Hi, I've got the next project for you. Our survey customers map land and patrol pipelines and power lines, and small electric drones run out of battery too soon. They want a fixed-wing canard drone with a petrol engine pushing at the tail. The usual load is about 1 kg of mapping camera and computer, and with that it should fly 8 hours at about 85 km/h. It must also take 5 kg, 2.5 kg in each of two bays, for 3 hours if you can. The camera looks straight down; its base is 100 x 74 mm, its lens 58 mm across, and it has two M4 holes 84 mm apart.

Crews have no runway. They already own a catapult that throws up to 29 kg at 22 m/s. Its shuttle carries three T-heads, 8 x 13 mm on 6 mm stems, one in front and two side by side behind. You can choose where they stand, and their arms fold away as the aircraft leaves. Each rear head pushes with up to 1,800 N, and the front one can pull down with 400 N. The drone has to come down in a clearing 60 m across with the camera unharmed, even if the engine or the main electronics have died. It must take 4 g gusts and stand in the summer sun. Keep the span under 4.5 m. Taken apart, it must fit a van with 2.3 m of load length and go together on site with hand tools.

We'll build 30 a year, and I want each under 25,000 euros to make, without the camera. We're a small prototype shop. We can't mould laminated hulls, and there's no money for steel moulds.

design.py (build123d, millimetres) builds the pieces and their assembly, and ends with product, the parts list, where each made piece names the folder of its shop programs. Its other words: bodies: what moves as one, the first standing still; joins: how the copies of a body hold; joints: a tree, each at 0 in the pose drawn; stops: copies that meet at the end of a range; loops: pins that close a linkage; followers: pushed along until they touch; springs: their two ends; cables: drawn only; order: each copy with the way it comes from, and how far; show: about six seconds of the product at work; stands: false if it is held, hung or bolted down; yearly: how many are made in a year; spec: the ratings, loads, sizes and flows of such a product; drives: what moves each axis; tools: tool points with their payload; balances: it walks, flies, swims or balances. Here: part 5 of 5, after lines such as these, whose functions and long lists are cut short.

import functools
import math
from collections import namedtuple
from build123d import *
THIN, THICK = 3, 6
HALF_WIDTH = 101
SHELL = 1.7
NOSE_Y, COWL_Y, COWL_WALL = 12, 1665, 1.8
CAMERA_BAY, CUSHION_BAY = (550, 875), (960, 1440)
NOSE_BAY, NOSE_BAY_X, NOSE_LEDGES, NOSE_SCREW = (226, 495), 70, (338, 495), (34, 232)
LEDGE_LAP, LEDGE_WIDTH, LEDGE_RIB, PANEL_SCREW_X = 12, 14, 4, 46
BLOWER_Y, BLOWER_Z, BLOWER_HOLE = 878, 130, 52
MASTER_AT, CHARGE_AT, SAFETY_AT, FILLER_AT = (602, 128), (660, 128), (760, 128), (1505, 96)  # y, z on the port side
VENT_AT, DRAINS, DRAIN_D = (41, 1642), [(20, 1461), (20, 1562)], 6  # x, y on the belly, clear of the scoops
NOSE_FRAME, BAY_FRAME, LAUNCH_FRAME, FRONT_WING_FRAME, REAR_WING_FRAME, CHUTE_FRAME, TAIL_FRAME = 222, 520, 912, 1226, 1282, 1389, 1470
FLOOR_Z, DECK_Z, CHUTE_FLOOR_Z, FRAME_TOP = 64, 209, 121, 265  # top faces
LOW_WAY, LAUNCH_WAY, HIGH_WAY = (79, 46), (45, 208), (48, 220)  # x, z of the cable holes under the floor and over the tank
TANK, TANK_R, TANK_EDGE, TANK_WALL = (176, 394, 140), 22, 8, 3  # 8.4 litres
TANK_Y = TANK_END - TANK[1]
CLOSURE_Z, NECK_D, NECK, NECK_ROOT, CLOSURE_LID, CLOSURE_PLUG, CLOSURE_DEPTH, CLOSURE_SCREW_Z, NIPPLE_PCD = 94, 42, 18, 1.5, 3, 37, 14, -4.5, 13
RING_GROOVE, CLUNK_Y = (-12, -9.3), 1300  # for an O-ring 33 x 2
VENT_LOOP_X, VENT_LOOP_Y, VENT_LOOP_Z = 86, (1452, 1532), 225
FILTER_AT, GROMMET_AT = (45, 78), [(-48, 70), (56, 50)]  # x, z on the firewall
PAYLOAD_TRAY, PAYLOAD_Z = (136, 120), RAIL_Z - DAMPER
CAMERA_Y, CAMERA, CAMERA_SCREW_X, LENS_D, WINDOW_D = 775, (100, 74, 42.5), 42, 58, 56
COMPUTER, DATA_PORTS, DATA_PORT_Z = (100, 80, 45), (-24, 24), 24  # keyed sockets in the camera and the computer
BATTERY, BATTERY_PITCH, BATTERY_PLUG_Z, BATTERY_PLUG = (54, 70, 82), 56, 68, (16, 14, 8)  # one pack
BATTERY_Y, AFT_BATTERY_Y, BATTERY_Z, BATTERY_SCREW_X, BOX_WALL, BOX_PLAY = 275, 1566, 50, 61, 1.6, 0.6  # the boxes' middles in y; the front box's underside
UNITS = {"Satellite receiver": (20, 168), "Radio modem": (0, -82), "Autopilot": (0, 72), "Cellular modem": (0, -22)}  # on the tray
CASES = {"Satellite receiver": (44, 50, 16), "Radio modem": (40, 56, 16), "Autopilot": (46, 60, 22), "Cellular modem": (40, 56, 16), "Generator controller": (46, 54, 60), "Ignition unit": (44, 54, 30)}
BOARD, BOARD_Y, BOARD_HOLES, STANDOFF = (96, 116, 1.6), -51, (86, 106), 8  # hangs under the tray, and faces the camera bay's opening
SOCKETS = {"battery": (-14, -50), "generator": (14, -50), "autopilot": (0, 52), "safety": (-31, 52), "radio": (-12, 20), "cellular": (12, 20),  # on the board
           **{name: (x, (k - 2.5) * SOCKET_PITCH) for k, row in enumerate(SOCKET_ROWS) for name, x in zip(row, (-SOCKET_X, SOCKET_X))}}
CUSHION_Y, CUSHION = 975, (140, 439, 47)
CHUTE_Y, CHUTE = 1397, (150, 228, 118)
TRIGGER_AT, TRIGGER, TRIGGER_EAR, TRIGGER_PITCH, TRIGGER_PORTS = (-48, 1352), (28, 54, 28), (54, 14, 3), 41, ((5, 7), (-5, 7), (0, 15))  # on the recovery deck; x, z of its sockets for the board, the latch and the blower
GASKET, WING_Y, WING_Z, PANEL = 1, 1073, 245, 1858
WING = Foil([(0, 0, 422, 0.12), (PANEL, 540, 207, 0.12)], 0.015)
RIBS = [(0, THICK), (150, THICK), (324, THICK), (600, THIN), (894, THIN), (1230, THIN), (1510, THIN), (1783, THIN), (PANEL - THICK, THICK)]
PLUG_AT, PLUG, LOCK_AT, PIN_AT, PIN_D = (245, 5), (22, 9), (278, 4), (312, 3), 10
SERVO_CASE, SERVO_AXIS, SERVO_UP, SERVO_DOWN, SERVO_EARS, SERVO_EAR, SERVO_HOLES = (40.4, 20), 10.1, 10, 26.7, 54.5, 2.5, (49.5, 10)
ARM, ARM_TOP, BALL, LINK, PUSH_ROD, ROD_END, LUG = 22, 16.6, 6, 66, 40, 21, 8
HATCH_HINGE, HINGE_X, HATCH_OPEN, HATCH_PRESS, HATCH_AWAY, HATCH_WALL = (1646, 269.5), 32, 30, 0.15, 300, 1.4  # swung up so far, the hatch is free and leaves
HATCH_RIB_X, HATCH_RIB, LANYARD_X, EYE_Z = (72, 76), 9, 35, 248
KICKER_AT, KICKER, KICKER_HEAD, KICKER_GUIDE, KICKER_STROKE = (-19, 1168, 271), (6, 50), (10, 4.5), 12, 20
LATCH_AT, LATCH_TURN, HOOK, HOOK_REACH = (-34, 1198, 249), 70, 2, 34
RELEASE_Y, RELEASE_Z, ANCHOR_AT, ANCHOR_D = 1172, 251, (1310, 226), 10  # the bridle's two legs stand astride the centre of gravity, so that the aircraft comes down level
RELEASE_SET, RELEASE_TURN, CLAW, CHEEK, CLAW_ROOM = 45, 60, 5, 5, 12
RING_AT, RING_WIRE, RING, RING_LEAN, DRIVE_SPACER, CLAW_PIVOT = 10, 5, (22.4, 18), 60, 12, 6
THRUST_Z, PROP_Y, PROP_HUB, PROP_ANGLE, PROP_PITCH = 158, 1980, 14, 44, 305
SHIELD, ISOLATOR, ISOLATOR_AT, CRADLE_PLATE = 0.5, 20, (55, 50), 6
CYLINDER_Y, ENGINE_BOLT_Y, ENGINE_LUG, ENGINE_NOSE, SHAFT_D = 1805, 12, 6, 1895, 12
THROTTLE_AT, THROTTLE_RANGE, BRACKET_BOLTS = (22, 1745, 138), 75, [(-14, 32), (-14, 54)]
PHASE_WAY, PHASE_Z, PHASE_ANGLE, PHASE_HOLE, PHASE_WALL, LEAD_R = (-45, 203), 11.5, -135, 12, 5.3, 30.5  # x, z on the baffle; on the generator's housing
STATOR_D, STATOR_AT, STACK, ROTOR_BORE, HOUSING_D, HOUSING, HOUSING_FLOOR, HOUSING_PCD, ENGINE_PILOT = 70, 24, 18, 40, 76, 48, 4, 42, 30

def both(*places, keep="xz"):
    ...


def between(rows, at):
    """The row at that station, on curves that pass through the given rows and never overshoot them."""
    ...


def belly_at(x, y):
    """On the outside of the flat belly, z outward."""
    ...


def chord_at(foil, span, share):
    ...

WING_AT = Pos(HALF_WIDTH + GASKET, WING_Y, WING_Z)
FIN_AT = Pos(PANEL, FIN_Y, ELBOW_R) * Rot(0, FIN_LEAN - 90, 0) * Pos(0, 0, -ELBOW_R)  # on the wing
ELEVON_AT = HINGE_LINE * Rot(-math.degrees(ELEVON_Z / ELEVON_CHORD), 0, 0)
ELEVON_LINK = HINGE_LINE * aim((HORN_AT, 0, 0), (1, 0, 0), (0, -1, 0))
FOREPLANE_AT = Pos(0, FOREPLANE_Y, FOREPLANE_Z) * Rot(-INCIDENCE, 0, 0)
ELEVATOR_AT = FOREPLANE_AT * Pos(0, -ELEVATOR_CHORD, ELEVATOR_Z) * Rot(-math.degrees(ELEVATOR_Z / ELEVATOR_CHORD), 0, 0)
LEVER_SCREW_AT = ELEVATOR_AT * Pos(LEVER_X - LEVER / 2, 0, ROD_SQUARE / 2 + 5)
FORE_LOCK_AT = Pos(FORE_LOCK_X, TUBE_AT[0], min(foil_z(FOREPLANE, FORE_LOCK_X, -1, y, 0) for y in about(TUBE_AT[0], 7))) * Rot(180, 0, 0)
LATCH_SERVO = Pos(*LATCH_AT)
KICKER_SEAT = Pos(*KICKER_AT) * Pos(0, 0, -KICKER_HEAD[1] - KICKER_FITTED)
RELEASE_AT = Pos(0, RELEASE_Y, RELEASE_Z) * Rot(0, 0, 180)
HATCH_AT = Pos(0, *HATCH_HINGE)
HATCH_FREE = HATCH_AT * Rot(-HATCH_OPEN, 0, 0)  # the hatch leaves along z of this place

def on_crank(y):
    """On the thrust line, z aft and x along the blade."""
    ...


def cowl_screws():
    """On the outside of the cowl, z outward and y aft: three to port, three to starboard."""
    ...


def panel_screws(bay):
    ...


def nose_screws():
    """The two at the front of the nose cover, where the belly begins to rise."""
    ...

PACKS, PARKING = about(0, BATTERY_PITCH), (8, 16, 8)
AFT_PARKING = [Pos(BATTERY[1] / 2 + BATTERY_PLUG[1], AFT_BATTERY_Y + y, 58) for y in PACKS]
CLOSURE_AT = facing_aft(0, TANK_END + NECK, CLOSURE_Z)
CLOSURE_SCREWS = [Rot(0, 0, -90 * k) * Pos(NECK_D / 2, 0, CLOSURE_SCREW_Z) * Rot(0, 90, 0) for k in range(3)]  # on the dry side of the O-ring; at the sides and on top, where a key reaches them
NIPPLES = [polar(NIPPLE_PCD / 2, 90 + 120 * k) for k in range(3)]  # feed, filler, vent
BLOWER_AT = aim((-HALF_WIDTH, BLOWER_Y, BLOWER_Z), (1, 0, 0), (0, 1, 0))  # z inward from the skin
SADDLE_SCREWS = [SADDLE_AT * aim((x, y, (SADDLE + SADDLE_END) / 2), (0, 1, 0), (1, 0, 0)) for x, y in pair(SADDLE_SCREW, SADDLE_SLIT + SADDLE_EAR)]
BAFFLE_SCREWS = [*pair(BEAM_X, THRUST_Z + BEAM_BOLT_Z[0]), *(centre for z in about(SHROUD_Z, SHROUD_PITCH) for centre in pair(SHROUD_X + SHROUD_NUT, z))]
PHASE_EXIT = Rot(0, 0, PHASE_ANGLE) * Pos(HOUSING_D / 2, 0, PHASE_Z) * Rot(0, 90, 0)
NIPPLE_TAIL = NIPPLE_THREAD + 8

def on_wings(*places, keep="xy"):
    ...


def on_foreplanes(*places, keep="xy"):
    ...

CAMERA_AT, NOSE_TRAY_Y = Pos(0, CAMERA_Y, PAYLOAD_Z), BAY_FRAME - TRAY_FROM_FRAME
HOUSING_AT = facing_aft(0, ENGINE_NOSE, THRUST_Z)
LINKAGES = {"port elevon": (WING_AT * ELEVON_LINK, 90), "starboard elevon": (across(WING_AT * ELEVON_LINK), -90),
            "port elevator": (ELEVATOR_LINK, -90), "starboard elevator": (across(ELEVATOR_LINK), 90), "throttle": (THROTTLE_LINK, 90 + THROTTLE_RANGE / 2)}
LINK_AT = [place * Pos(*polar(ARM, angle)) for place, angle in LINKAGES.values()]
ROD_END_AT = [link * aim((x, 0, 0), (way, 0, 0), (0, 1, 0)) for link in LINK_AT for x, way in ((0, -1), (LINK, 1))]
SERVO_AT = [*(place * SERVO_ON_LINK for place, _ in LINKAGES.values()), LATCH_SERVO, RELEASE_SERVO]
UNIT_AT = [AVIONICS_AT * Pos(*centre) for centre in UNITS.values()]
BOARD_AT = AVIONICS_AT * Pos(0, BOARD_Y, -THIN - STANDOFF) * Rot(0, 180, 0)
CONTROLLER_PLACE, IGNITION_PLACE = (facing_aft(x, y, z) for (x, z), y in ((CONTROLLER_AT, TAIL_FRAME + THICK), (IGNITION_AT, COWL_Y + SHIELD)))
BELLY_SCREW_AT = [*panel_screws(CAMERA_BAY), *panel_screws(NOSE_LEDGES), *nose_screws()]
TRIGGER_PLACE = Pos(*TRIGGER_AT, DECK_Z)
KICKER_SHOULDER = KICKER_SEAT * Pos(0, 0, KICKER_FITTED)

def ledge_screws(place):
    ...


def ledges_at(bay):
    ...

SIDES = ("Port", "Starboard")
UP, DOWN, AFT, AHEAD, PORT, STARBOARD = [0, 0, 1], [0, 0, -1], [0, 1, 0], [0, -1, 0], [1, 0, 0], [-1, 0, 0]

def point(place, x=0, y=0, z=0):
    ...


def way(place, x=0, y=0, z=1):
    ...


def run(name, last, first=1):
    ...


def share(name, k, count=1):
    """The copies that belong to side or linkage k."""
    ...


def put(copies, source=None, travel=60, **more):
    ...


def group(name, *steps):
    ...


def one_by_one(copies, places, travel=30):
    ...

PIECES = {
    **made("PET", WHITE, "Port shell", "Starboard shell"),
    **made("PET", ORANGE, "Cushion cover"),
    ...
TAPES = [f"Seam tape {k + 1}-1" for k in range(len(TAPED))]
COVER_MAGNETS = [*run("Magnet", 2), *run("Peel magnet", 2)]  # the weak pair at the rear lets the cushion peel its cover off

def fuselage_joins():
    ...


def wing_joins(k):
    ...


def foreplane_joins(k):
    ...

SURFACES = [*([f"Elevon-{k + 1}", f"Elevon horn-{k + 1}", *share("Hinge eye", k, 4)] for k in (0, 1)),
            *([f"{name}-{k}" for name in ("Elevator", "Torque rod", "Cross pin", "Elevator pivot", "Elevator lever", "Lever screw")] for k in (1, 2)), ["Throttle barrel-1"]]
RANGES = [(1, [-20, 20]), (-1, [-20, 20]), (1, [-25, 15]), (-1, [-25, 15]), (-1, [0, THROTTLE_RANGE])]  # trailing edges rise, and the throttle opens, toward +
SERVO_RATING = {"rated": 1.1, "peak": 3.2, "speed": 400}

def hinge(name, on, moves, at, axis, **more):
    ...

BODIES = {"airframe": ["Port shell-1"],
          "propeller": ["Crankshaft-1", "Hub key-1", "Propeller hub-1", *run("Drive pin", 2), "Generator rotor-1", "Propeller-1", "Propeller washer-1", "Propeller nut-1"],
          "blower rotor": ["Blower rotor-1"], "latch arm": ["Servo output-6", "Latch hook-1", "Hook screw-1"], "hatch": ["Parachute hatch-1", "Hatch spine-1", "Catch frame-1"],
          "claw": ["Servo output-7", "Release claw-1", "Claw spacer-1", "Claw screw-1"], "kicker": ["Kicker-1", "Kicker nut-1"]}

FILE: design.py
JOINTS = [hinge("propeller", "airframe", "propeller", [0, PROP_Y, THRUST_Z], AFT),
          hinge("blower", "airframe", "blower rotor", point(BLOWER_AT, z=30), PORT),
          hinge("latch", "airframe", "latch arm", point(LATCH_SERVO, z=SERVO_UP), DOWN, range=[0, LATCH_TURN]),
          {"name": "hatch", "type": "turn-slide", "on": "airframe", "moves": "hatch", "at": point(HATCH_AT), "axis": way(HATCH_FREE), "about": STARBOARD, "comes_out": True, "holds_by": "load",
           "range": {"turn": [-HATCH_PRESS, HATCH_OPEN], "slide": [0, HATCH_AWAY]}, "after": {"latch": LATCH_TURN, "hatch.turn": HATCH_OPEN}},
          {"name": "kicker", "type": "slide", "on": "airframe", "moves": "kicker", "at": point(KICKER_SEAT), "axis": UP, "range": [-1.5, KICKER_STROKE]},
          hinge("release", "airframe", "claw", point(RELEASE_AT), PORT, range=[0, RELEASE_TURN])]
DRIVES = [{"joint": "propeller", "by": ["Engine-1", "Crankshaft-1"], "rated": 3.1, "peak": 3.4, "speed": 54000},
          {"joint": "blower", "by": ["Blower-1", "Blower rotor-1"], "rated": 0.015, "peak": 0.03, "speed": 150000},
          {"joint": "latch", "by": ["Servo-6", "Servo output-6"], **SERVO_RATING}, {"joint": "release", "by": ["Servo-7", "Servo output-7"], **SERVO_RATING}]
LOOPS = []
for k, (name, (place, _)) in enumerate(LINKAGES.items()):
    balls, screws = share("Rod end ball", k, 2), share("Ball screw", k, 2)
    axis = way(place, z=RANGES[k][0])
    BODIES |= {name: [*SURFACES[k], balls[0], screws[0]], f"{name} arm": [f"Servo output-{k + 1}", balls[1], screws[1]],
               f"{name} link": [*share("Rod end", k, 2), f"Push rod-{k + 1}", *share("Jam nut", k, 2)]}
    JOINTS += [hinge(name, "airframe", name, point(place), axis, range=RANGES[k][1]),
               hinge(f"{name} servo", "airframe", f"{name} arm", point(SERVO_AT[k], z=SERVO_UP), axis),
               hinge(f"{name} rod end", f"{name} arm", f"{name} link", point(LINK_AT[k], LINK), axis)]
    LOOPS.append({"between": [f"{name} link", name], "at": point(LINK_AT[k]), "axis": axis})
    DRIVES.append({"joint": name, "by": [f"Servo-{k + 1}", f"Servo output-{k + 1}"], **SERVO_RATING})


# Cables and hoses

def cable(d, finish, *corners, start_on="airframe"):
    """Straight runs between the corners, joined by bends of at least three diameters."""
    points = [Vector(*corner) for corner in corners]
    ways = [(b - a).normalized() for a, b in zip(points, points[1:])]
    through = [(points[0], ways[0])]
    for corner, before, after in zip(points[1:], ways, ways[1:]):
        lead_in = max(3.3 * d, 5) * math.tan(math.radians(before.get_angle(after)) / 2) + 0.5
        through += [(corner - before * lead_in, before), (corner + after * lead_in, after)]
    through.append((points[-1], ways[-1]))
    return {"d": d, "finish": finish, "through": [["airframe" if k else start_on, [round(v, 2) for v in at], [round(v, 4) for v in heading]] for k, (at, heading) in enumerate(through)]}


def from_board(socket, low, height=7):
    """Down from that socket of the power board."""
    x, y, z = point(BOARD_AT, *SOCKETS[socket], BOARD[2] + height)
    return (x, y, z), (x, y, low)


def up_the_wall(socket, x, y, top):
    """Out under the board's edge, and up beside the tray."""
    return *from_board(socket, 106), (x, y, 106), (x, y, top)


def into_case(place, name, x, rise, depth=5):
    _, length, height = CASES[name]
    return [point(place, x, length / 2 - 8, z) for z in (height + rise, height - depth)]


def into_servo(k, run_in=8):
    return [point(SERVO_AT[k], x, 0, -20) for x in (SERVO_AXIS + run_in, SERVO_AXIS)]


def at_nipple(k, *zs):
    return [point(CLOSURE_AT, *NIPPLES[k], CLOSURE_LID + z) for z in zs]


def under_floor(lane, y, hole):
    """Aft under the camera rail from y on, and through the frames beside the cushion; lane and hole are x, z."""
    return (lane[0], y, lane[1]), (lane[0], 850, lane[1]), (hole[0], 898, hole[1]), (hole[0], TAIL_FRAME + 14, hole[1])


def at_master(y, z):
    return [(HALF_WIDTH - inside, MASTER_AT[0] + y, MASTER_AT[1] + z) for inside in (30, 47.5)]


def at_port(y, way, x, run_in=30):
    """Out of a socket in the face at y of the camera or the computer."""
    return [(x, y + way * out, PAYLOAD_Z + DATA_PORT_Z) for out in (-4, run_in)]


def at_plug(place, across_y, run_in=19):
    """Out of the back of a battery lead's plug."""
    return [point(place, out, across_y) for out in (0, run_in)]


def at_trigger(k, run_in=20):
    x, z = TRIGGER_PORTS[k]
    return [point(TRIGGER_PLACE, x, -TRIGGER[1] / 2 - out, z) for out in (-5, run_in)]


def modem_lead(socket, case, x, rise):
    """Up through the tray's window, beside the autopilot's lead."""
    (lane, _, _), low = from_board(socket, 100)
    return cable(3, POWER, *from_board(socket, 100), (lane, 727, low[2]), (lane, 727, into_case(*case, x, rise)[0][2]), *into_case(*case, x, rise))


def flipped(corners, k):
    return [(-x if k else x, y, z) for x, y, z in corners]


def wing_leads(k):
    name, x = f"{SIDES[k].lower()} elevon", HIGH_WAY[0]
    socket = point(WING_AT, -GASKET - 13, *PLUG_AT)
    in_body = [(x, 870, LAUNCH_WAY[1]), (x, 940, LAUNCH_WAY[1]), (x, 1060, HIGH_WAY[1]), (x, 1296, HIGH_WAY[1]), (77, 1296, socket[2]), (77, *socket[1:]), socket]
    slots = [point(WING_AT, span + thickness / 2, chord_at(WING, span, 0.515), between(WING.rows, span)[2] * WING.rows[0][3] / 9) for span, thickness in RIBS[1:6]]
    in_wing = [point(WING_AT, 12, *PLUG_AT), point(WING_AT, 40, *PLUG_AT), *slots, point(WING_AT * ELEVON_LINK, 44, 0, -72), *into_servo(0, 12)]
    return [cable(3, SIGNAL, *up_the_wall(name, *((76, 680), (-76, 644))[k], 190), *flipped(in_body, k)), cable(3, SIGNAL, *flipped(in_wing, k))]


def elevator_lead(k):
    return cable(3, SIGNAL, *up_the_wall(f"{SIDES[k].lower()} elevator", (66, -66)[k], 628, 180), *flipped([(66, 500, 180), (60, 480, 148), (8, 405, 148), *into_servo(2, 14)], k))


POWER, SIGNAL, HOSE, CORD = "red silicone", "black silicone", "#e3c93a rubber", "white plastic"
RECEIVER, RADIO, AUTOPILOT, CELLULAR = ((place, name) for place, name in zip(UNIT_AT, UNITS))
CONTROLLER, IGNITION = (CONTROLLER_PLACE, "Generator controller"), (IGNITION_PLACE, "Ignition unit")
(LEFT_X, LEFT_Z), (RIGHT_X, RIGHT_Z) = GROMMET_AT[::-1]
FRONT_PLUGS = [Pos(x, BATTERY_Y + BATTERY[1] / 2 + BATTERY_PLUG[1], BATTERY_Z + BATTERY_PLUG_Z) * Rot(0, 0, 90) for x in PACKS]
CAMERA_FACE, COMPUTER_FACE = (CAMERA_Y - CAMERA[1] / 2, -1), (NOSE_TRAY_Y + COMPUTER[1] / 2, 1)
TANK_FLOOR, TANK_ROOF, CHUTE_TOP = FLOOR_Z + TANK_WALL, FLOOR_Z + TANK[2] - TANK_WALL, CHUTE_FLOOR_Z + THIN + CHUTE[2]

# Supply rails. Bus: 12.8 V from two packs in parallel (4.5 Ah and 25 A each, in the front or the aft box) through the master switch, 14.4 V from the generator controller (250 W, 20 A), on 2.5 mm2 twin leads.
#   The charging socket lies on the battery's side of the switch. The rails are not regulated: all that hangs on them takes 10 to 16 V.
#   Seven servo rails, each with a fuse of 3 A: one servo (2 A stalled) with its own driver and position sensor; pulses from the autopilot. Latch and release have sockets that take no other plug.
#   Ignition rail, fuse 2 A: ignition unit (0.5 A), through the safety plug and a transistor in its plus lead that is off unless the autopilot holds it on. The starter's enable line hangs on the plug too.
#   Blower rail, fuse 5 A: blower (4 A), switched by a transistor.  Payload rail, fuse 3 A: camera (0.5 A) and payload computer (1 A), with the shutter line and the exposure mark.
#   Avionics rail, 5 V 2 A from a converter, fuse 2 A: autopilot and receiver (0.6 A); the autopilot commands the generator controller over CAN.  Two modem rails, each with a fuse of 1 A: radio (0.3 A), cellular (0.2 A).
#   Recovery rail, 11.1 V from the parachute trigger's own battery, which the latch's rail keeps charged: the trigger, the latch's servo (3 A) and the blower's second lead (5 A). The trigger arms itself 30 m above the launch and passes the autopilot's pulses on.
#     If they stop for a second, the bus fails, or the aircraft tumbles or falls, it cuts the ignition by a line of its own to the board, runs the blower from its own battery, and opens the latch 2 s later.
#   The payload computer takes the pictures over USB, and the position and the link to the ground from the autopilot over Ethernet.
#   The starter-generator's three phases go to its controller, with bullet plugs that pass the grommets one by one; the crankshaft's Hall sensor and the spark plug go to the ignition unit.
#   To start, the controller rolls the crank back to the last compression and runs up for 1.6 turns at 80 A: 16 J, where a compression takes 10. Before the hatch opens, it brakes the propeller and parks it level.
CABLES = [
    cable(5, POWER, *at_master(-4, 4), (53.5, 545, 132), *at_plug(FRONT_PLUGS[1], -3, 136)[::-1]),
    cable(5, POWER, *at_plug(FRONT_PLUGS[1], 3), *at_plug(FRONT_PLUGS[0], -3)[::-1]),
    cable(5, POWER, *at_master(4, 4), (53.5, 641, 132), (53.5, 641, 58), *under_floor((76, 58), 700, (79, 41)), point(AFT_PARKING[1], 26, -34), *at_plug(AFT_PARKING[1], 3, 26)[::-1]),
    cable(5, POWER, *at_plug(AFT_PARKING[0], 3), *at_plug(AFT_PARKING[1], -3)[::-1]),
    cable(3, POWER, at_master(6.5, -3)[0], (60, MASTER_AT[0] + 6.5, MASTER_AT[1] - 3), (60, *CHARGE_AT), (HALF_WIDTH - 20, *CHARGE_AT)),
    cable(5, POWER, *from_board("battery", 88, 12), (53.5, MASTER_AT[0], 88), *at_master(0, -5)[::-1]),
    cable(5, POWER, *from_board("generator", 58, 12), *under_floor((-76, 58), 660, (-79, 41)), (-67.5, 1520, 33), (-67.5, 1558, 33), *into_case(*CONTROLLER, -5.5, 22)),
    cable(3, SIGNAL, *from_board("starter", 68), *under_floor((-82, 68), 705, (-79, 49)), (-63, 1520, 45), (-63, 1549, 45), *into_case(*CONTROLLER, -1, 13)),
    cable(7, POWER, *into_case(*CONTROLLER, 4.5, 24, 0)[::-1], (RIGHT_X, 1630, RIGHT_Z), (RIGHT_X, 1705, RIGHT_Z), (-62, 1765, 160), (PHASE_WAY[0], 1815, PHASE_WAY[1]),
          (PHASE_WAY[0], ENGINE_NOSE + PHASE_Z, PHASE_WAY[1]), point(HOUSING_AT * PHASE_EXIT, z=LEAD_R - HOUSING_D / 2)),
    cable(3, POWER, *up_the_wall("blower", -82, 690, 180), (-82, BLOWER_Y, 180), (-82, BLOWER_Y, BLOWER_Z + 27)),
    cable(3, POWER, *at_trigger(2, 7), (-48, 1298, 215), (-48, 1060, 215), (-44, 940, 204), (-44, BLOWER_Y, 204), (-88, BLOWER_Y, 181), (-88, BLOWER_Y, BLOWER_Z + 27)),
    cable(3, POWER, *from_board("safety", 108), (62, 725, 108), (62, *SAFETY_AT), (HALF_WIDTH - 20, *SAFETY_AT)),
    cable(3, POWER, *from_board("ignition", 68), *under_floor((82, 68), 705, (76, 49)), (LEFT_X - 2.5, 1520, 46), (LEFT_X - 2.5, 1620, 46), (LEFT_X - 2.5, 1645, LEFT_Z), (LEFT_X - 2.5, 1708.5, LEFT_Z), *into_case(*IGNITION, 5.5, 13)),
    cable(5, SIGNAL, *into_case(*IGNITION, 0, 24)[::-1], (15, 1742, 50), (15, CYLINDER_Y - 46, 50)),
    cable(3, SIGNAL, *into_case(*IGNITION, -5.5, 13)[::-1], (-26, 1725, 70), (-18, 1752, 146), (-18, CYLINDER_Y - 38, 146)),
    cable(3, SIGNAL, *from_board("throttle", 68), *under_floor((88, 68), 670, (82, 49)), (LEFT_X + 2.5, 1522, 46), (LEFT_X + 2.5, 1620, 46), (LEFT_X + 2.5, 1645, LEFT_Z), (LEFT_X + 2.5, 1702, LEFT_Z), (-18, 1702, 112), *into_servo(4, 24)),
    cable(3, "grey rubber", *from_board("autopilot", 108), (3.2, 727, 108), (3.2, 727, 178), *into_case(*AUTOPILOT, 3.2, 17)),
    cable(3, SIGNAL, *into_case(*RECEIVER, 0, 18)[::-1], (42, 888, 173), (42, 845, 173), *into_case(*AUTOPILOT, 6.4, 12)),
    cable(3, SIGNAL, *into_case(*RADIO, -6.4, 23)[::-1], *into_case(*AUTOPILOT, -3.2, 17)),
    cable(3, SIGNAL, *into_case(*CELLULAR, 0, 18)[::-1], *into_case(*AUTOPILOT, 0, 12)),
    modem_lead("radio", RADIO, 6.4, 28), modem_lead("cellular", CELLULAR, -6.4, 13),
    cable(3, SIGNAL, *from_board("camera", 83), *at_port(*CAMERA_FACE, DATA_PORTS[0], 80)[::-1]),
    cable(3, SIGNAL, *from_board("nose payload", 102), (42, 540, 102), *at_port(*COMPUTER_FACE, DATA_PORTS[1])[::-1]),
    cable(3, SIGNAL, *at_port(*CAMERA_FACE, DATA_PORTS[1]), (0, 640, 76), *at_port(*COMPUTER_FACE, 0)[::-1]),
    cable(3, SIGNAL, *at_port(*COMPUTER_FACE, DATA_PORTS[0]), (-30, 550, 100), (-30, 550, 184), *into_case(*AUTOPILOT, -6.4, 23)),
    elevator_lead(0), elevator_lead(1), *wing_leads(0), *wing_leads(1),
    cable(3, SIGNAL, *up_the_wall("latch", -68, 664, 198), (-43, 870, 211), (-43, 940, 211), (-43, 1060, 216), *at_trigger(0)[::-1]),
    cable(3, SIGNAL, *at_trigger(1, 125), (-53, 1130, 210), (-12, 1130, 212), (-12, 1160, 229), *into_servo(5, 11.9)),
    cable(3, SIGNAL, *up_the_wall("release", 68, 696, 184), (42, 870, 208), (42, 940, 208), (42, 1060, 216), (42, 1100, 226), point(SERVO_AT[6], SERVO_AXIS + 10.5, 25, -20), *into_servo(6, 10.5)),
    cable(3, "clear", (0, 40, 86), (0, 70, 86), (-58, 140, 128), (-66, 200, 140), (-66, 330, 140), (-62, 500, 118), (-56, 550, 118), (-56, 550, 191), *(point(UNIT_AT[2], -16, -19, z) for z in (52, CASES["Autopilot"][2]))),
    cable(5, HOSE, (0, CLUNK_Y + 24, TANK_FLOOR + 6), (0, CLUNK_Y + 42, TANK_FLOOR + 6), *at_nipple(0, -45, -NIPPLE_TAIL)),
    cable(4, "#e9e6dc plastic", (6, TANK_Y + 20, TANK_ROOF), (6, TANK_Y + 20, TANK_ROOF - 18), (6, 1200, TANK_ROOF - 18), *at_nipple(2, -60, -NIPPLE_TAIL)),  # the vent opens at the front, which is dry in the launch and the climb; of springy PA12 tube, it draws out with the closure
    cable(5, HOSE, *at_nipple(0, 11, 22), (FILTER_AT[0], 1460, FILTER_AT[1]), (FILTER_AT[0], COWL_Y + SHIELD - 16, FILTER_AT[1])),
    cable(5, HOSE, (FILTER_AT[0], COWL_Y + SHIELD + 30, FILTER_AT[1]), (FILTER_AT[0], 1712, FILTER_AT[1]), (8, THROTTLE_AT[1], 100), (8, THROTTLE_AT[1], THROTTLE_AT[2] - 13)),
    cable(5, HOSE, *at_nipple(1, 11, 32), (58, 1464, FILLER_AT[1]), (58, *FILLER_AT), (HALF_WIDTH - 22, *FILLER_AT)),
    cable(5, HOSE, *at_nipple(2, 11, 26), *((VENT_LOOP_X, y, z) for y, z in zip(sorted(2 * VENT_LOOP_Y), (97, VENT_LOOP_Z, VENT_LOOP_Z, 35))),
          *(point(belly_at(*VENT_AT), z=-z) for z in (33, 14))),  # loops over the highest fuel level
    # The bridle, 10 kN: its legs meet 1000 above the back, over y 1195, in a stop ring on which the riser's ring bears. Let go by the claw, the front leg runs out through that ring, and the canopy is free.
    cable(3, CORD, (0, RELEASE_Y + 18, 271), (0, REAR_WING_FRAME, 271), (0, 1360, 240), (0, CHUTE_Y, 228)),
    cable(3, CORD, (0, ANCHOR_AT[0] + ANCHOR_D / 2, ANCHOR_AT[1]), (0, 1360, ANCHOR_AT[1]), (0, CHUTE_Y, 220)),
    cable(2, CORD, (LANYARD_X, CHUTE_FRAME + 1, EYE_Z), *((LANYARD_X - 16 * k, y, CHUTE_TOP + 2) for k, ys in enumerate(((1430, 1600), (1600, 1420), (1420, 1600), (1600, 1420), (1420, 1600))) for y in ys),
          (LANYARD_X - 80, 1600, CHUTE_TOP + 2), (LANYARD_X - 80, 1500, CHUTE_TOP), start_on="hatch"),  # the hatch flies off on it, lets the pilot chute spring out, and stays tied to its crown
    cable(2, CORD, (0, 1000, SHELL), (0, 1060, FLOOR_Z - THIN - CUSHION[2])),  # keeps the cushion's cover
]


# Order of assembly

def servo_steps(k, source=None):
    """The servo slides onto its lugs and is screwed down."""
    axis = way(SERVO_AT[k])
    return [put([f"Servo-{k + 1}", f"Servo output-{k + 1}"], source or axis, 50), put(share("Servo screw", k, 4), axis, 20)]


def link_group(k):
    ends, balls, nuts, along = share("Rod end", k, 2), share("Rod end ball", k, 2), share("Jam nut", k, 2), ROD_END_AT[2 * k:2 * k + 2]
    return group(f"link {k + 1}", put(f"Push rod-{k + 1}"), *one_by_one(nuts, along), *(put([end, ball], way(place), 30) for end, ball, place in zip(ends, balls, along)))


def link_steps(k):
    return [link_group(k), put(f"@link {k + 1}", way(LINK_AT[k]), 20), put(share("Ball screw", k, 2), way(LINK_AT[k]), 20)]


def wing_group(k):
    side, n, out, root = SIDES[k], k + 1, (PORT, STARBOARD)[k], (STARBOARD, PORT)[k]
    ribs, caps, link = [f"Wing rib {r + 1}-{n}" for r in range(len(RIBS))], share("Spar cap", k, 2), LINKAGES[f"{side.lower()} elevon"][0]
    return [group(f"wing root {n}", put(ribs[0]), put(f"Wing nut plate-{n}", out, 20), put(f"Wing plug-{n}", root, 30), put(f"Incidence pin-{n}", out, 30), put(f"Wing sleeve-{n}", out, 20),
                  put(ribs[1], out, 200), put(ribs[2], out, 20), put(f"Sleeve cap-{n}", out, 20), put([f"Sleeve web {web + 1}-{n}" for web in range(4)], UP)),
            group(f"tip rib {n}", put(ribs[-1]), put(f"Fin nut plate-{n}", root, 20)),
            group(f"servo frame {n}", put(f"{side} servo frame-1"), put(share("Cover insert", k, 4), DOWN, 20)),
            group(f"servo cover {n}", put(f"{side} servo cover-1"), *servo_steps(k, UP)),
            group(f"elevon {n}", put(f"Elevon-{n}"), put(share("Hinge eye", k, 4) + share("Hinge fork", k, 4), way(on_wings(ELEVON_AT)[k], 0, -1, 0), 40), put(f"Hinge web-{n}", way(link, 1, 0, 0))),
            group(f"upper skin {n}", put(f"{side} upper skin-1"), put(f"{side} upper lining-1", DOWN)),
            group(f"wing {n}", put(f"{side} lower skin-1"), put(f"{side} lower lining-1", UP), put(caps[0], UP), put(f"@servo frame {n}", UP), put(f"Spar web-{n}", UP), put(f"@wing root {n}", UP, 80), put(ribs[3:8], UP),
                  put(f"@tip rib {n}", UP), put(f"Inner rear web-{n}", UP), put(f"@elevon {n}", UP), put(caps[1], UP), put(share("Fin pin", k, 2), out, 100), put(f"{side} nose bead-1", UP), put(f"@upper skin {n}", UP),
                  put(f"Root gasket-{n}", root, 30), put(f"Elevon horn-{n}", DOWN, 40), put(f"@servo cover {n}", DOWN), put(share("Cover screw", k, 4), DOWN, 20), *link_steps(k))]


def fin_group(k):
    side, n, inward = SIDES[k], k + 1, way(on_wings(FIN_AT)[k])
    return group(f"fin {n}", put(f"Left fin skin-{n}"), put(f"{side} fin elbow-1", inward), put(f"Fin spar-{n}", inward), put(f"Fin rib-{n}", inward), put(f"Right fin skin-{n}", inward))


def foreplane_groups(k):
    side, n, out, root, up = SIDES[k], k + 1, (PORT, STARBOARD)[k], (STARBOARD, PORT)[k], way(FOREPLANE_AT)
    return [group(f"elevator {n}", put(f"Elevator-{n}"), put(f"Elevator pivot-{n}", out, 20)),
            group(f"foreplane {n}", put(f"{side} lower foreplane skin-1"), put(f"{side} foreplane root-1", up), put([f"Foreplane rib-{n}", f"Foreplane spar-{n}"], up), put(f"Foreplane web-{n}", up),
                  put(f"{side} upper foreplane skin-1", up), put(f"@elevator {n}", AFT),
                  put(f"Torque rod-{n}", root, 120), put(f"Cross pin-{n}", way(ELEVATOR_AT), 20), put(f"{side} foreplane tip-1", out, 30))]


def keel_group(k):
    out, inward = (PORT, STARBOARD)[k], (STARBOARD, PORT)[k]
    return group(f"keel {k + 1}", put(f"Launch keel-{k + 1}"), put(f"Launch socket-{k + 1}", out), put(share("Frame washer", k, 2), inward), put(share("Launch screw", k, 2), inward))


CORE = [
    group("closure", put("Tank closure-1"), put("Closure O-ring-1", AHEAD, 20), put(run("Fuel nipple", 3), AFT, 30)),
    group("tank", put("Tank-1"), put("Fuel pick-up-1", path=[[0, 0, CLOSURE_Z - FLOOR_Z - TANK_WALL - 6], [0, 130, 0]]), put("@closure", AFT, 30), put("Neck clamp-1", AFT, 30),
          *one_by_one(run("Closure screw", len(CLOSURE_SCREWS)), [CLOSURE_AT * place for place in CLOSURE_SCREWS], 12)),
    group("launch frame", put("Launch frame-1"), put("Front keel-1", DOWN), put("Launch socket-3", DOWN), put(run("Frame washer", 6, 5), PORT), put(run("Launch screw", 6, 5), PORT),
          put("Blower duct-1", AHEAD, 90), put("Duct flap-1", AFT)),
    keel_group(0), keel_group(1), group("aft battery box", put("Aft battery box-1"), put(run("Battery insert", 4, 3), UP), put(run("Parking socket", 2), PORT, 20)),
    group("tail frame", put("Tail frame-1"), put("@keel 1", AFT), put("@keel 2", AFT), put("@aft battery box", UP, 100)),
    group("wing box", put("Front wing frame-1"), put(run("Foot nut", 4), AFT), put(run("Release rib", 2), AFT), put("Rear wing frame-1", AFT, 120), put("Release block-1", AHEAD), put("Bridle anchor-1", UP),
          put(run("Release screw", 3), STARBOARD), put(run("Release nut", 3), PORT), put("Bridle ring-1", UP),
          put("Release claw-1", AHEAD, 40, turn={"at": point(RELEASE_AT), "axis": PORT, "angle": RELEASE_TURN}), put("Claw pivot-1", PORT, 30)),
    group("firewall", put("Firewall-1"), put(run("Grommet", 2), AFT), put("Heat shield-1", AFT), put("Fuel filter-1", AFT), put("Filter nut-1", AHEAD), put("Ignition unit-1", AFT), put(run("Engine box screw", 4, 3), AHEAD),
          put(run("Isolator", 4), AFT), put(run("Firewall washer", 4), AHEAD), put(run("Firewall screw", 4), AHEAD),
          *(group(f"cowl tab {k + 1}", put(f"Cowl tab-{k + 1}"), put(f"Cowl insert-{k + 1}", way(place), 20)) for k, place in enumerate(cowl_screws())),
          *(put(f"@cowl tab {k + 1}", AFT) for k in range(6))),
    group("battery box", put("Battery box-1"), put(run("Battery insert", 2), DOWN), put(run("Parking socket", 4, 3), AFT, 20), *one_by_one(run("Ledge insert", 10, 9), nose_screws())),
    group("nose frame", put("Nose frame-1"), put("@battery box", AFT, 90)),
    group("parachute floor", put("Parachute floor-1"), put(run("Floor nut", 4), DOWN)), group("recovery deck", put("Recovery deck-1"), put(run("Trigger nut", 2), DOWN)),
    group("cradle", put("Foreplane cradle-1"), *(step for k in (2, 3) for step in (*servo_steps(k), put(f"Lever bush-{k - 1}", way(SERVO_AT[k]), 30), put(f"Elevator lever-{k - 1}", way(SERVO_AT[k]), 30), *link_steps(k)))),
    group("avionics", put("Avionics tray-1"), put([f"{name}-1" for name in UNITS], UP), put(run("Unit screw", 8), DOWN), put(["Satellite aerial-1", "Radio aerial-1", "Cellular aerial-1"], UP),
          put(run("Standoff", 4), DOWN), put(run("Standoff screw", 4), UP), put("Power board-1", DOWN), put(run("Board screw", 4), DOWN), put(run("Damper", 12, 9), UP), put(run("Tray screw", 12, 9), DOWN)),
    *(group(f"root plate {k + 1}", put(f"Root plate-{k + 1}"), put(f"Pin plate-{k + 1}", inward)) for k, inward in enumerate((STARBOARD, PORT))),
    put("Tank floor-1"), put("@tank", UP), put(run("Tank strap", 2), in_place="tied"), put("Chute frame-1", UP, 160), put("@wing box", UP, 160),
    put("@launch frame", AHEAD, 90), put("@tail frame", AFT), put(run("Longeron", 2), PORT), put(run("Longeron", 4, 3), STARBOARD), put("Bay frame-1", AHEAD, 120),
    put("@nose frame", AHEAD), put("@cradle", UP, 80), put(run("Avionics beam", 2), PORT, 220), put("@avionics", path=[[0, 0, -20], [0, -14, 0], [0, 0, -220]]),
    put(["Tray rail-1", "Camera rail-1"], PORT), put(["Tray rail-2", "Camera rail-2"], STARBOARD),
    put(run("Damper screw", 12, 9), UP), put(run("Damper", 8), DOWN), put(run("Damper screw", 8), UP, 30), put("@recovery deck", STARBOARD, 220),
    put("@root plate 1", PORT), put("@root plate 2", STARBOARD), put("Centre sleeve-1", PORT, 220),
    put("Wing socket-1", PORT), put("Wing socket-2", STARBOARD), put("@parachute floor", path=[[0, 0, 3], [0, 300, 0]]), put("@firewall", AFT)]

POWER_UNIT = [
    group("power unit", put("Cradle plate-1"), put(run("Engine beam", 2), AFT), put(run("Beam screw", 4), AHEAD),
          put("Throttle bracket-1", AFT), put(run("Throttle bracket screw", 2), AFT, 20), put(["Engine-1", "Silencer-1", "Crankshaft-1", "Throttle barrel-1"], DOWN, 80), put(run("Engine screw", 4), DOWN, 130),
          *servo_steps(4), link_group(4), put("@link 5", path=[[3, 0, 0], [0, 0, 120]]), put(share("Ball screw", 4, 2), PORT, 40)),
    put("@power unit", AFT), put(run("Cradle screw", 4), AFT, 300),
    *(step for k, out in enumerate((PORT, STARBOARD)) for step in (group(f"shroud {k + 1}", put(f"Cylinder shroud-{k + 1}"), put(share("Shroud nut", k, 2), AHEAD, 10)),
                                                                   put(f"@shroud {k + 1}", out), put(share("Shroud screw", k, 2), out))),
    group("baffle", put("Cooling baffle-1"), put("Baffle seal-1", AFT), put("Baffle grommet-1", AFT)), put("@baffle", path=[[0, 1, 0], [0, 0, 220]]), put(run("Baffle screw", len(BAFFLE_SCREWS)), AFT, 120),
    put("Generator housing-1", AFT, 120), put(run("Housing screw", 4), AFT), put("Generator stator-1", AFT, 120), put("Housing grommet-1", way(HOUSING_AT * PHASE_EXIT), 20),
    put("Hub key-1", path=[way(on_crank(0), 6, 0, 0), [0, 100, 0]]), group("hub", put("Propeller hub-1"), put("Generator rotor-1", AHEAD), put(run("Drive pin", 2), AFT)), put("@hub", AFT, 120)]

ORDER = [
    *CORE,
    *(group(f"screw ledge {k + 1}", put(f"Screw ledge-{k + 1}"), *one_by_one(share("Ledge insert", k, 2), ledge_screws(place))) for k, place in enumerate(ledges_at(CAMERA_BAY) + ledges_at(NOSE_LEDGES))),
    *(group(f"magnet ledge {k + 1}", put(f"Magnet ledge-{k + 1}"), *one_by_one(share("Magnet", k + 1, 2), panel_screws(CUSHION_BAY)[2 * k:])) for k in (0, 1)),
    group("nose tip", put("Nose tip-1"), put("Pitot tube-1", AHEAD)),
    group("port shell", put("Port shell-1"), put("@nose tip", STARBOARD), put("@screw ledge 3", STARBOARD, 120), put("@screw ledge 4", STARBOARD, 120),
          put(["Filler valve-1", "Safety socket-1", "Safety plug-1", "Master socket-1", "Master plug-1", "Charging socket-1"], PORT), put([*run("Panel nut", 3), "Master nut-1"], STARBOARD),
          put("Tank vent-1", way(belly_at(*VENT_AT)), 20), put("Vent nut-1", way(belly_at(*VENT_AT), z=-1), 20), put(TAPES, STARBOARD)),
    group("starboard shell", put("Starboard shell-1"), put("Blower inlet-1", PORT)),
    put("@port shell", PORT, 220), put("@starboard shell", STARBOARD, 140),
    *(put(f"@{name} ledge {k + 1}", path=[[0, (LEDGE_LAP + 1) * (1 - 2 * k), 0], [0, 0, -80]]) for name in ("screw", "magnet") for k in (0, 1)),
    put(["Blower-1", "Blower rotor-1"], path=[[0, -20, -20], [0, -83, 0], [0, 0, -2], [30, 0, 0], [0, 0, -150]]),
    put("Blower clamp-1", path=[[0, -14, -14], [0, -87, 0], [8, 0, 0], [0, 0, -150]]), *one_by_one(run("Blower screw", 2), SADDLE_SCREWS),
    group("foreplane tube", put("Foreplane tube-1"), put("Foreplane insert-1", PORT, 220), put("Foreplane insert-2", STARBOARD, 220)),
    put("@foreplane tube", PORT, 420), *foreplane_groups(0), put("@foreplane 1", PORT, 300), *foreplane_groups(1), put("@foreplane 2", STARBOARD, 300),
    *one_by_one(run("Foreplane lock", 2), on_foreplanes(FORE_LOCK_AT, keep="xz")), *one_by_one(run("Lever screw", 2), both(LEVER_SCREW_AT), 45),
    put("Wing joiner-1", PORT, 540), *wing_group(0), put("@wing 1", PORT, 350), *wing_group(1), put("@wing 2", STARBOARD, 350),
    *(put(f"Wing lock-{k + 1}", path=[[x, 0, 0], [0, 0, 60]]) for k, x in enumerate((-34, 34))),
    fin_group(0), put("@fin 1", PORT), put("Fin screw-1", PORT), fin_group(1), put("@fin 2", STARBOARD), put("Fin screw-2", STARBOARD),
    put(run("Battery", 2), DOWN, 150), put("Battery lid-1", DOWN, 70), put(run("Battery screw", 2), DOWN, 70),
    group("camera", put("Payload tray-1"), put("Camera-1", UP), put(run("Camera screw", 2), DOWN)),
    group("computer", put("Payload tray-2"), put("Payload computer-1", UP), put(run("Computer screw", 2), DOWN)),
    put("@camera", DOWN, 120), put("@computer", DOWN, 120), put(run("Tray screw", 8), DOWN, 80),
    group("camera panel", put("Camera panel-1"), put("Window bezel-1", UP), put("Camera window-1", UP)),
    put("@camera panel", DOWN), put("Nose cover-1", DOWN), *one_by_one(run("Panel screw", 10), BELLY_SCREW_AT),
    put("Landing cushion-1", path=[[0, 10, 0], [0, 0, -80]]), group("cushion cover", put("Cushion cover-1"), put(COVER_MAGNETS, UP)), put("@cushion cover", DOWN),
    group("release servo", put("Release bracket-1"), *servo_steps(6)), put("@release servo", path=[[0, -2, 0], [1, 0, 0], [0, 0, 70]]), put(run("Foot screw", 2), AHEAD, 60),
    put("Claw spacer-1", UP), put("Claw screw-1", path=[[-22, 0, 0], [0, 0, 40]]),

    group("latch servo", put("Latch bracket-1"), *servo_steps(5), put("Latch hook-1", UP), put("Hook screw-1", UP), put("Kicker spring-1", UP), put("Kicker-1", UP, 70), put("Kicker nut-1", DOWN)),
    put("@latch servo", path=[[0, -2, 0], [0, 0, 90]]), put("Foot screw-3", AHEAD, 60), put("Foot screw-4", path=[[0, -13, 0], [0, 0, 60]]),
    put("Parachute trigger-1", UP, 90), put(run("Trigger screw", 2), UP, 90),
    put("Generator controller-1", path=[[0, 2, 0], [0, 0, 70], [40, 0, 0], [0, 0, 160]]), put(run("Engine box screw", 2), AHEAD, 20), put("Battery lid-2", UP, 170), put(run("Battery screw", 4, 3), UP, 170),
    put("Floor panel-1", UP, 170), put(run("Floor screw", 4), UP, 170),
    group("hatch", put("Hinge bracket-1"), put("Hatch spine-1", way(HATCH_FREE), turn={"at": point(HATCH_AT), "axis": STARBOARD, "angle": HATCH_OPEN}), put("Catch frame-1", AHEAD), put("Parachute hatch-1", UP)),
    put("Parachute-1", UP, 170), put("@hatch", UP, aside={copy: [0, 10, 0] for copy in BODIES["latch arm"]}), put(run("Bracket screw", 2), AFT),
    *POWER_UNIT, put("Cowl-1", AFT, 350), *one_by_one(run("Cowl screw", 6), cowl_screws()), put("Propeller-1", AFT), put("Propeller washer-1", AFT), put("Propeller nut-1", AFT)]

product = {
    "name": "Canard survey drone",
    "yearly": 30,
    "pieces": PIECES,
    "bodies": BODIES,
    "joins": [*fuselage_joins(), *(join for k in (0, 1) for join in wing_joins(k) + foreplane_joins(k))],
    "joints": JOINTS,
    "loops": LOOPS,
    "stops": [{"joint": "hatch.turn", "at": -HATCH_PRESS, "between": ["Catch frame-1", "Front wing frame-1"]}, {"joint": "hatch.turn", "at": HATCH_OPEN, "between": ["Hatch spine-1", "Hinge bracket-1"]},
              {"joint": "kicker", "at": KICKER_STROKE, "between": ["Kicker nut-1", "Latch bracket-1"]}],
    "followers": [{"joint": "kicker", "between": ["Kicker-1", "Catch frame-1"], "toward": 1}],
    "springs": [{"copy": "Kicker spring-1", "from": ["airframe", point(KICKER_SEAT)], "to": ["kicker", point(KICKER_SHOULDER)]}],
    "drives": DRIVES,
    # Payload beyond the camera and its computer goes in place of fuel, so that the take-off mass stays 29 kg
    "tools": [{"on": "Payload tray-1", "at": point(CAMERA_AT), "payload_kg": 2.5}, {"on": "Payload tray-2", "at": [0, NOSE_TRAY_Y, PAYLOAD_Z], "payload_kg": 2.5}],
    "cables": CABLES,
    "order": ORDER,
    "show": [{"move": {"throttle": 60, "propeller": 720}, "seconds": 1, "steady": True},
             {"move": {"propeller": 2160, "port elevator": -25, "starboard elevator": -25, "port elevon": 20, "starboard elevon": -20}, "seconds": 1, "steady": True},
             {"move": {"propeller": 3600, "port elevator": 15, "starboard elevator": 15, "port elevon": -20, "starboard elevon": 20}, "seconds": 1, "steady": True},
             {"move": {"propeller": 4320 + PROP_ANGLE, "throttle": 0, "port elevator": 0, "starboard elevator": 0, "port elevon": 0, "starboard elevon": 0, "latch": LATCH_TURN}, "seconds": 1},
             {"move": {"hatch.turn": HATCH_OPEN}, "seconds": 0.5}, {"move": {"hatch.slide": HATCH_AWAY, "blower": 1440}, "seconds": 0.7}, {"move": {"release": RELEASE_TURN, "blower": 2880}, "seconds": 1}],
    "stands": False,
    "balances": True,
    "spec": {"size": [4000, 2000, None], "grams": 22800, "volts": 12,
             "hot": {"Engine-1": 130, "Silencer-1": 300},  # in the cooling air
             "flows": [{"of": "petrol", "bar": 0.05, "in": at_nipple(1, 10)[0], "out": at_nipple(0, 10)[0], "bore": 2}],
             "loads": [{"on": "Release claw-1", "newtons": 1800, "way": UP, "at": point(RELEASE_AT, z=RING_AT + RING_WIRE / 2)},  # the canopy opens with 6 g
                       {"on": "Launch socket-1", "newtons": 1800, "way": AHEAD}, {"on": "Launch socket-3", "newtons": 400, "way": DOWN}, {"on": "Propeller hub-1", "newtons": 90, "way": AHEAD},
                       *({"joint": name, "newton_metres": SERVO_RATING["peak"]} for name in list(LINKAGES)[:4]),
                       {"on": "Bridle anchor-1", "newtons": 700, "way": UP}, {"on": "Parachute hatch-1", "newtons": 50, "way": UP}]},  # the rear leg's share; suction on the shut hatch at top speed
}
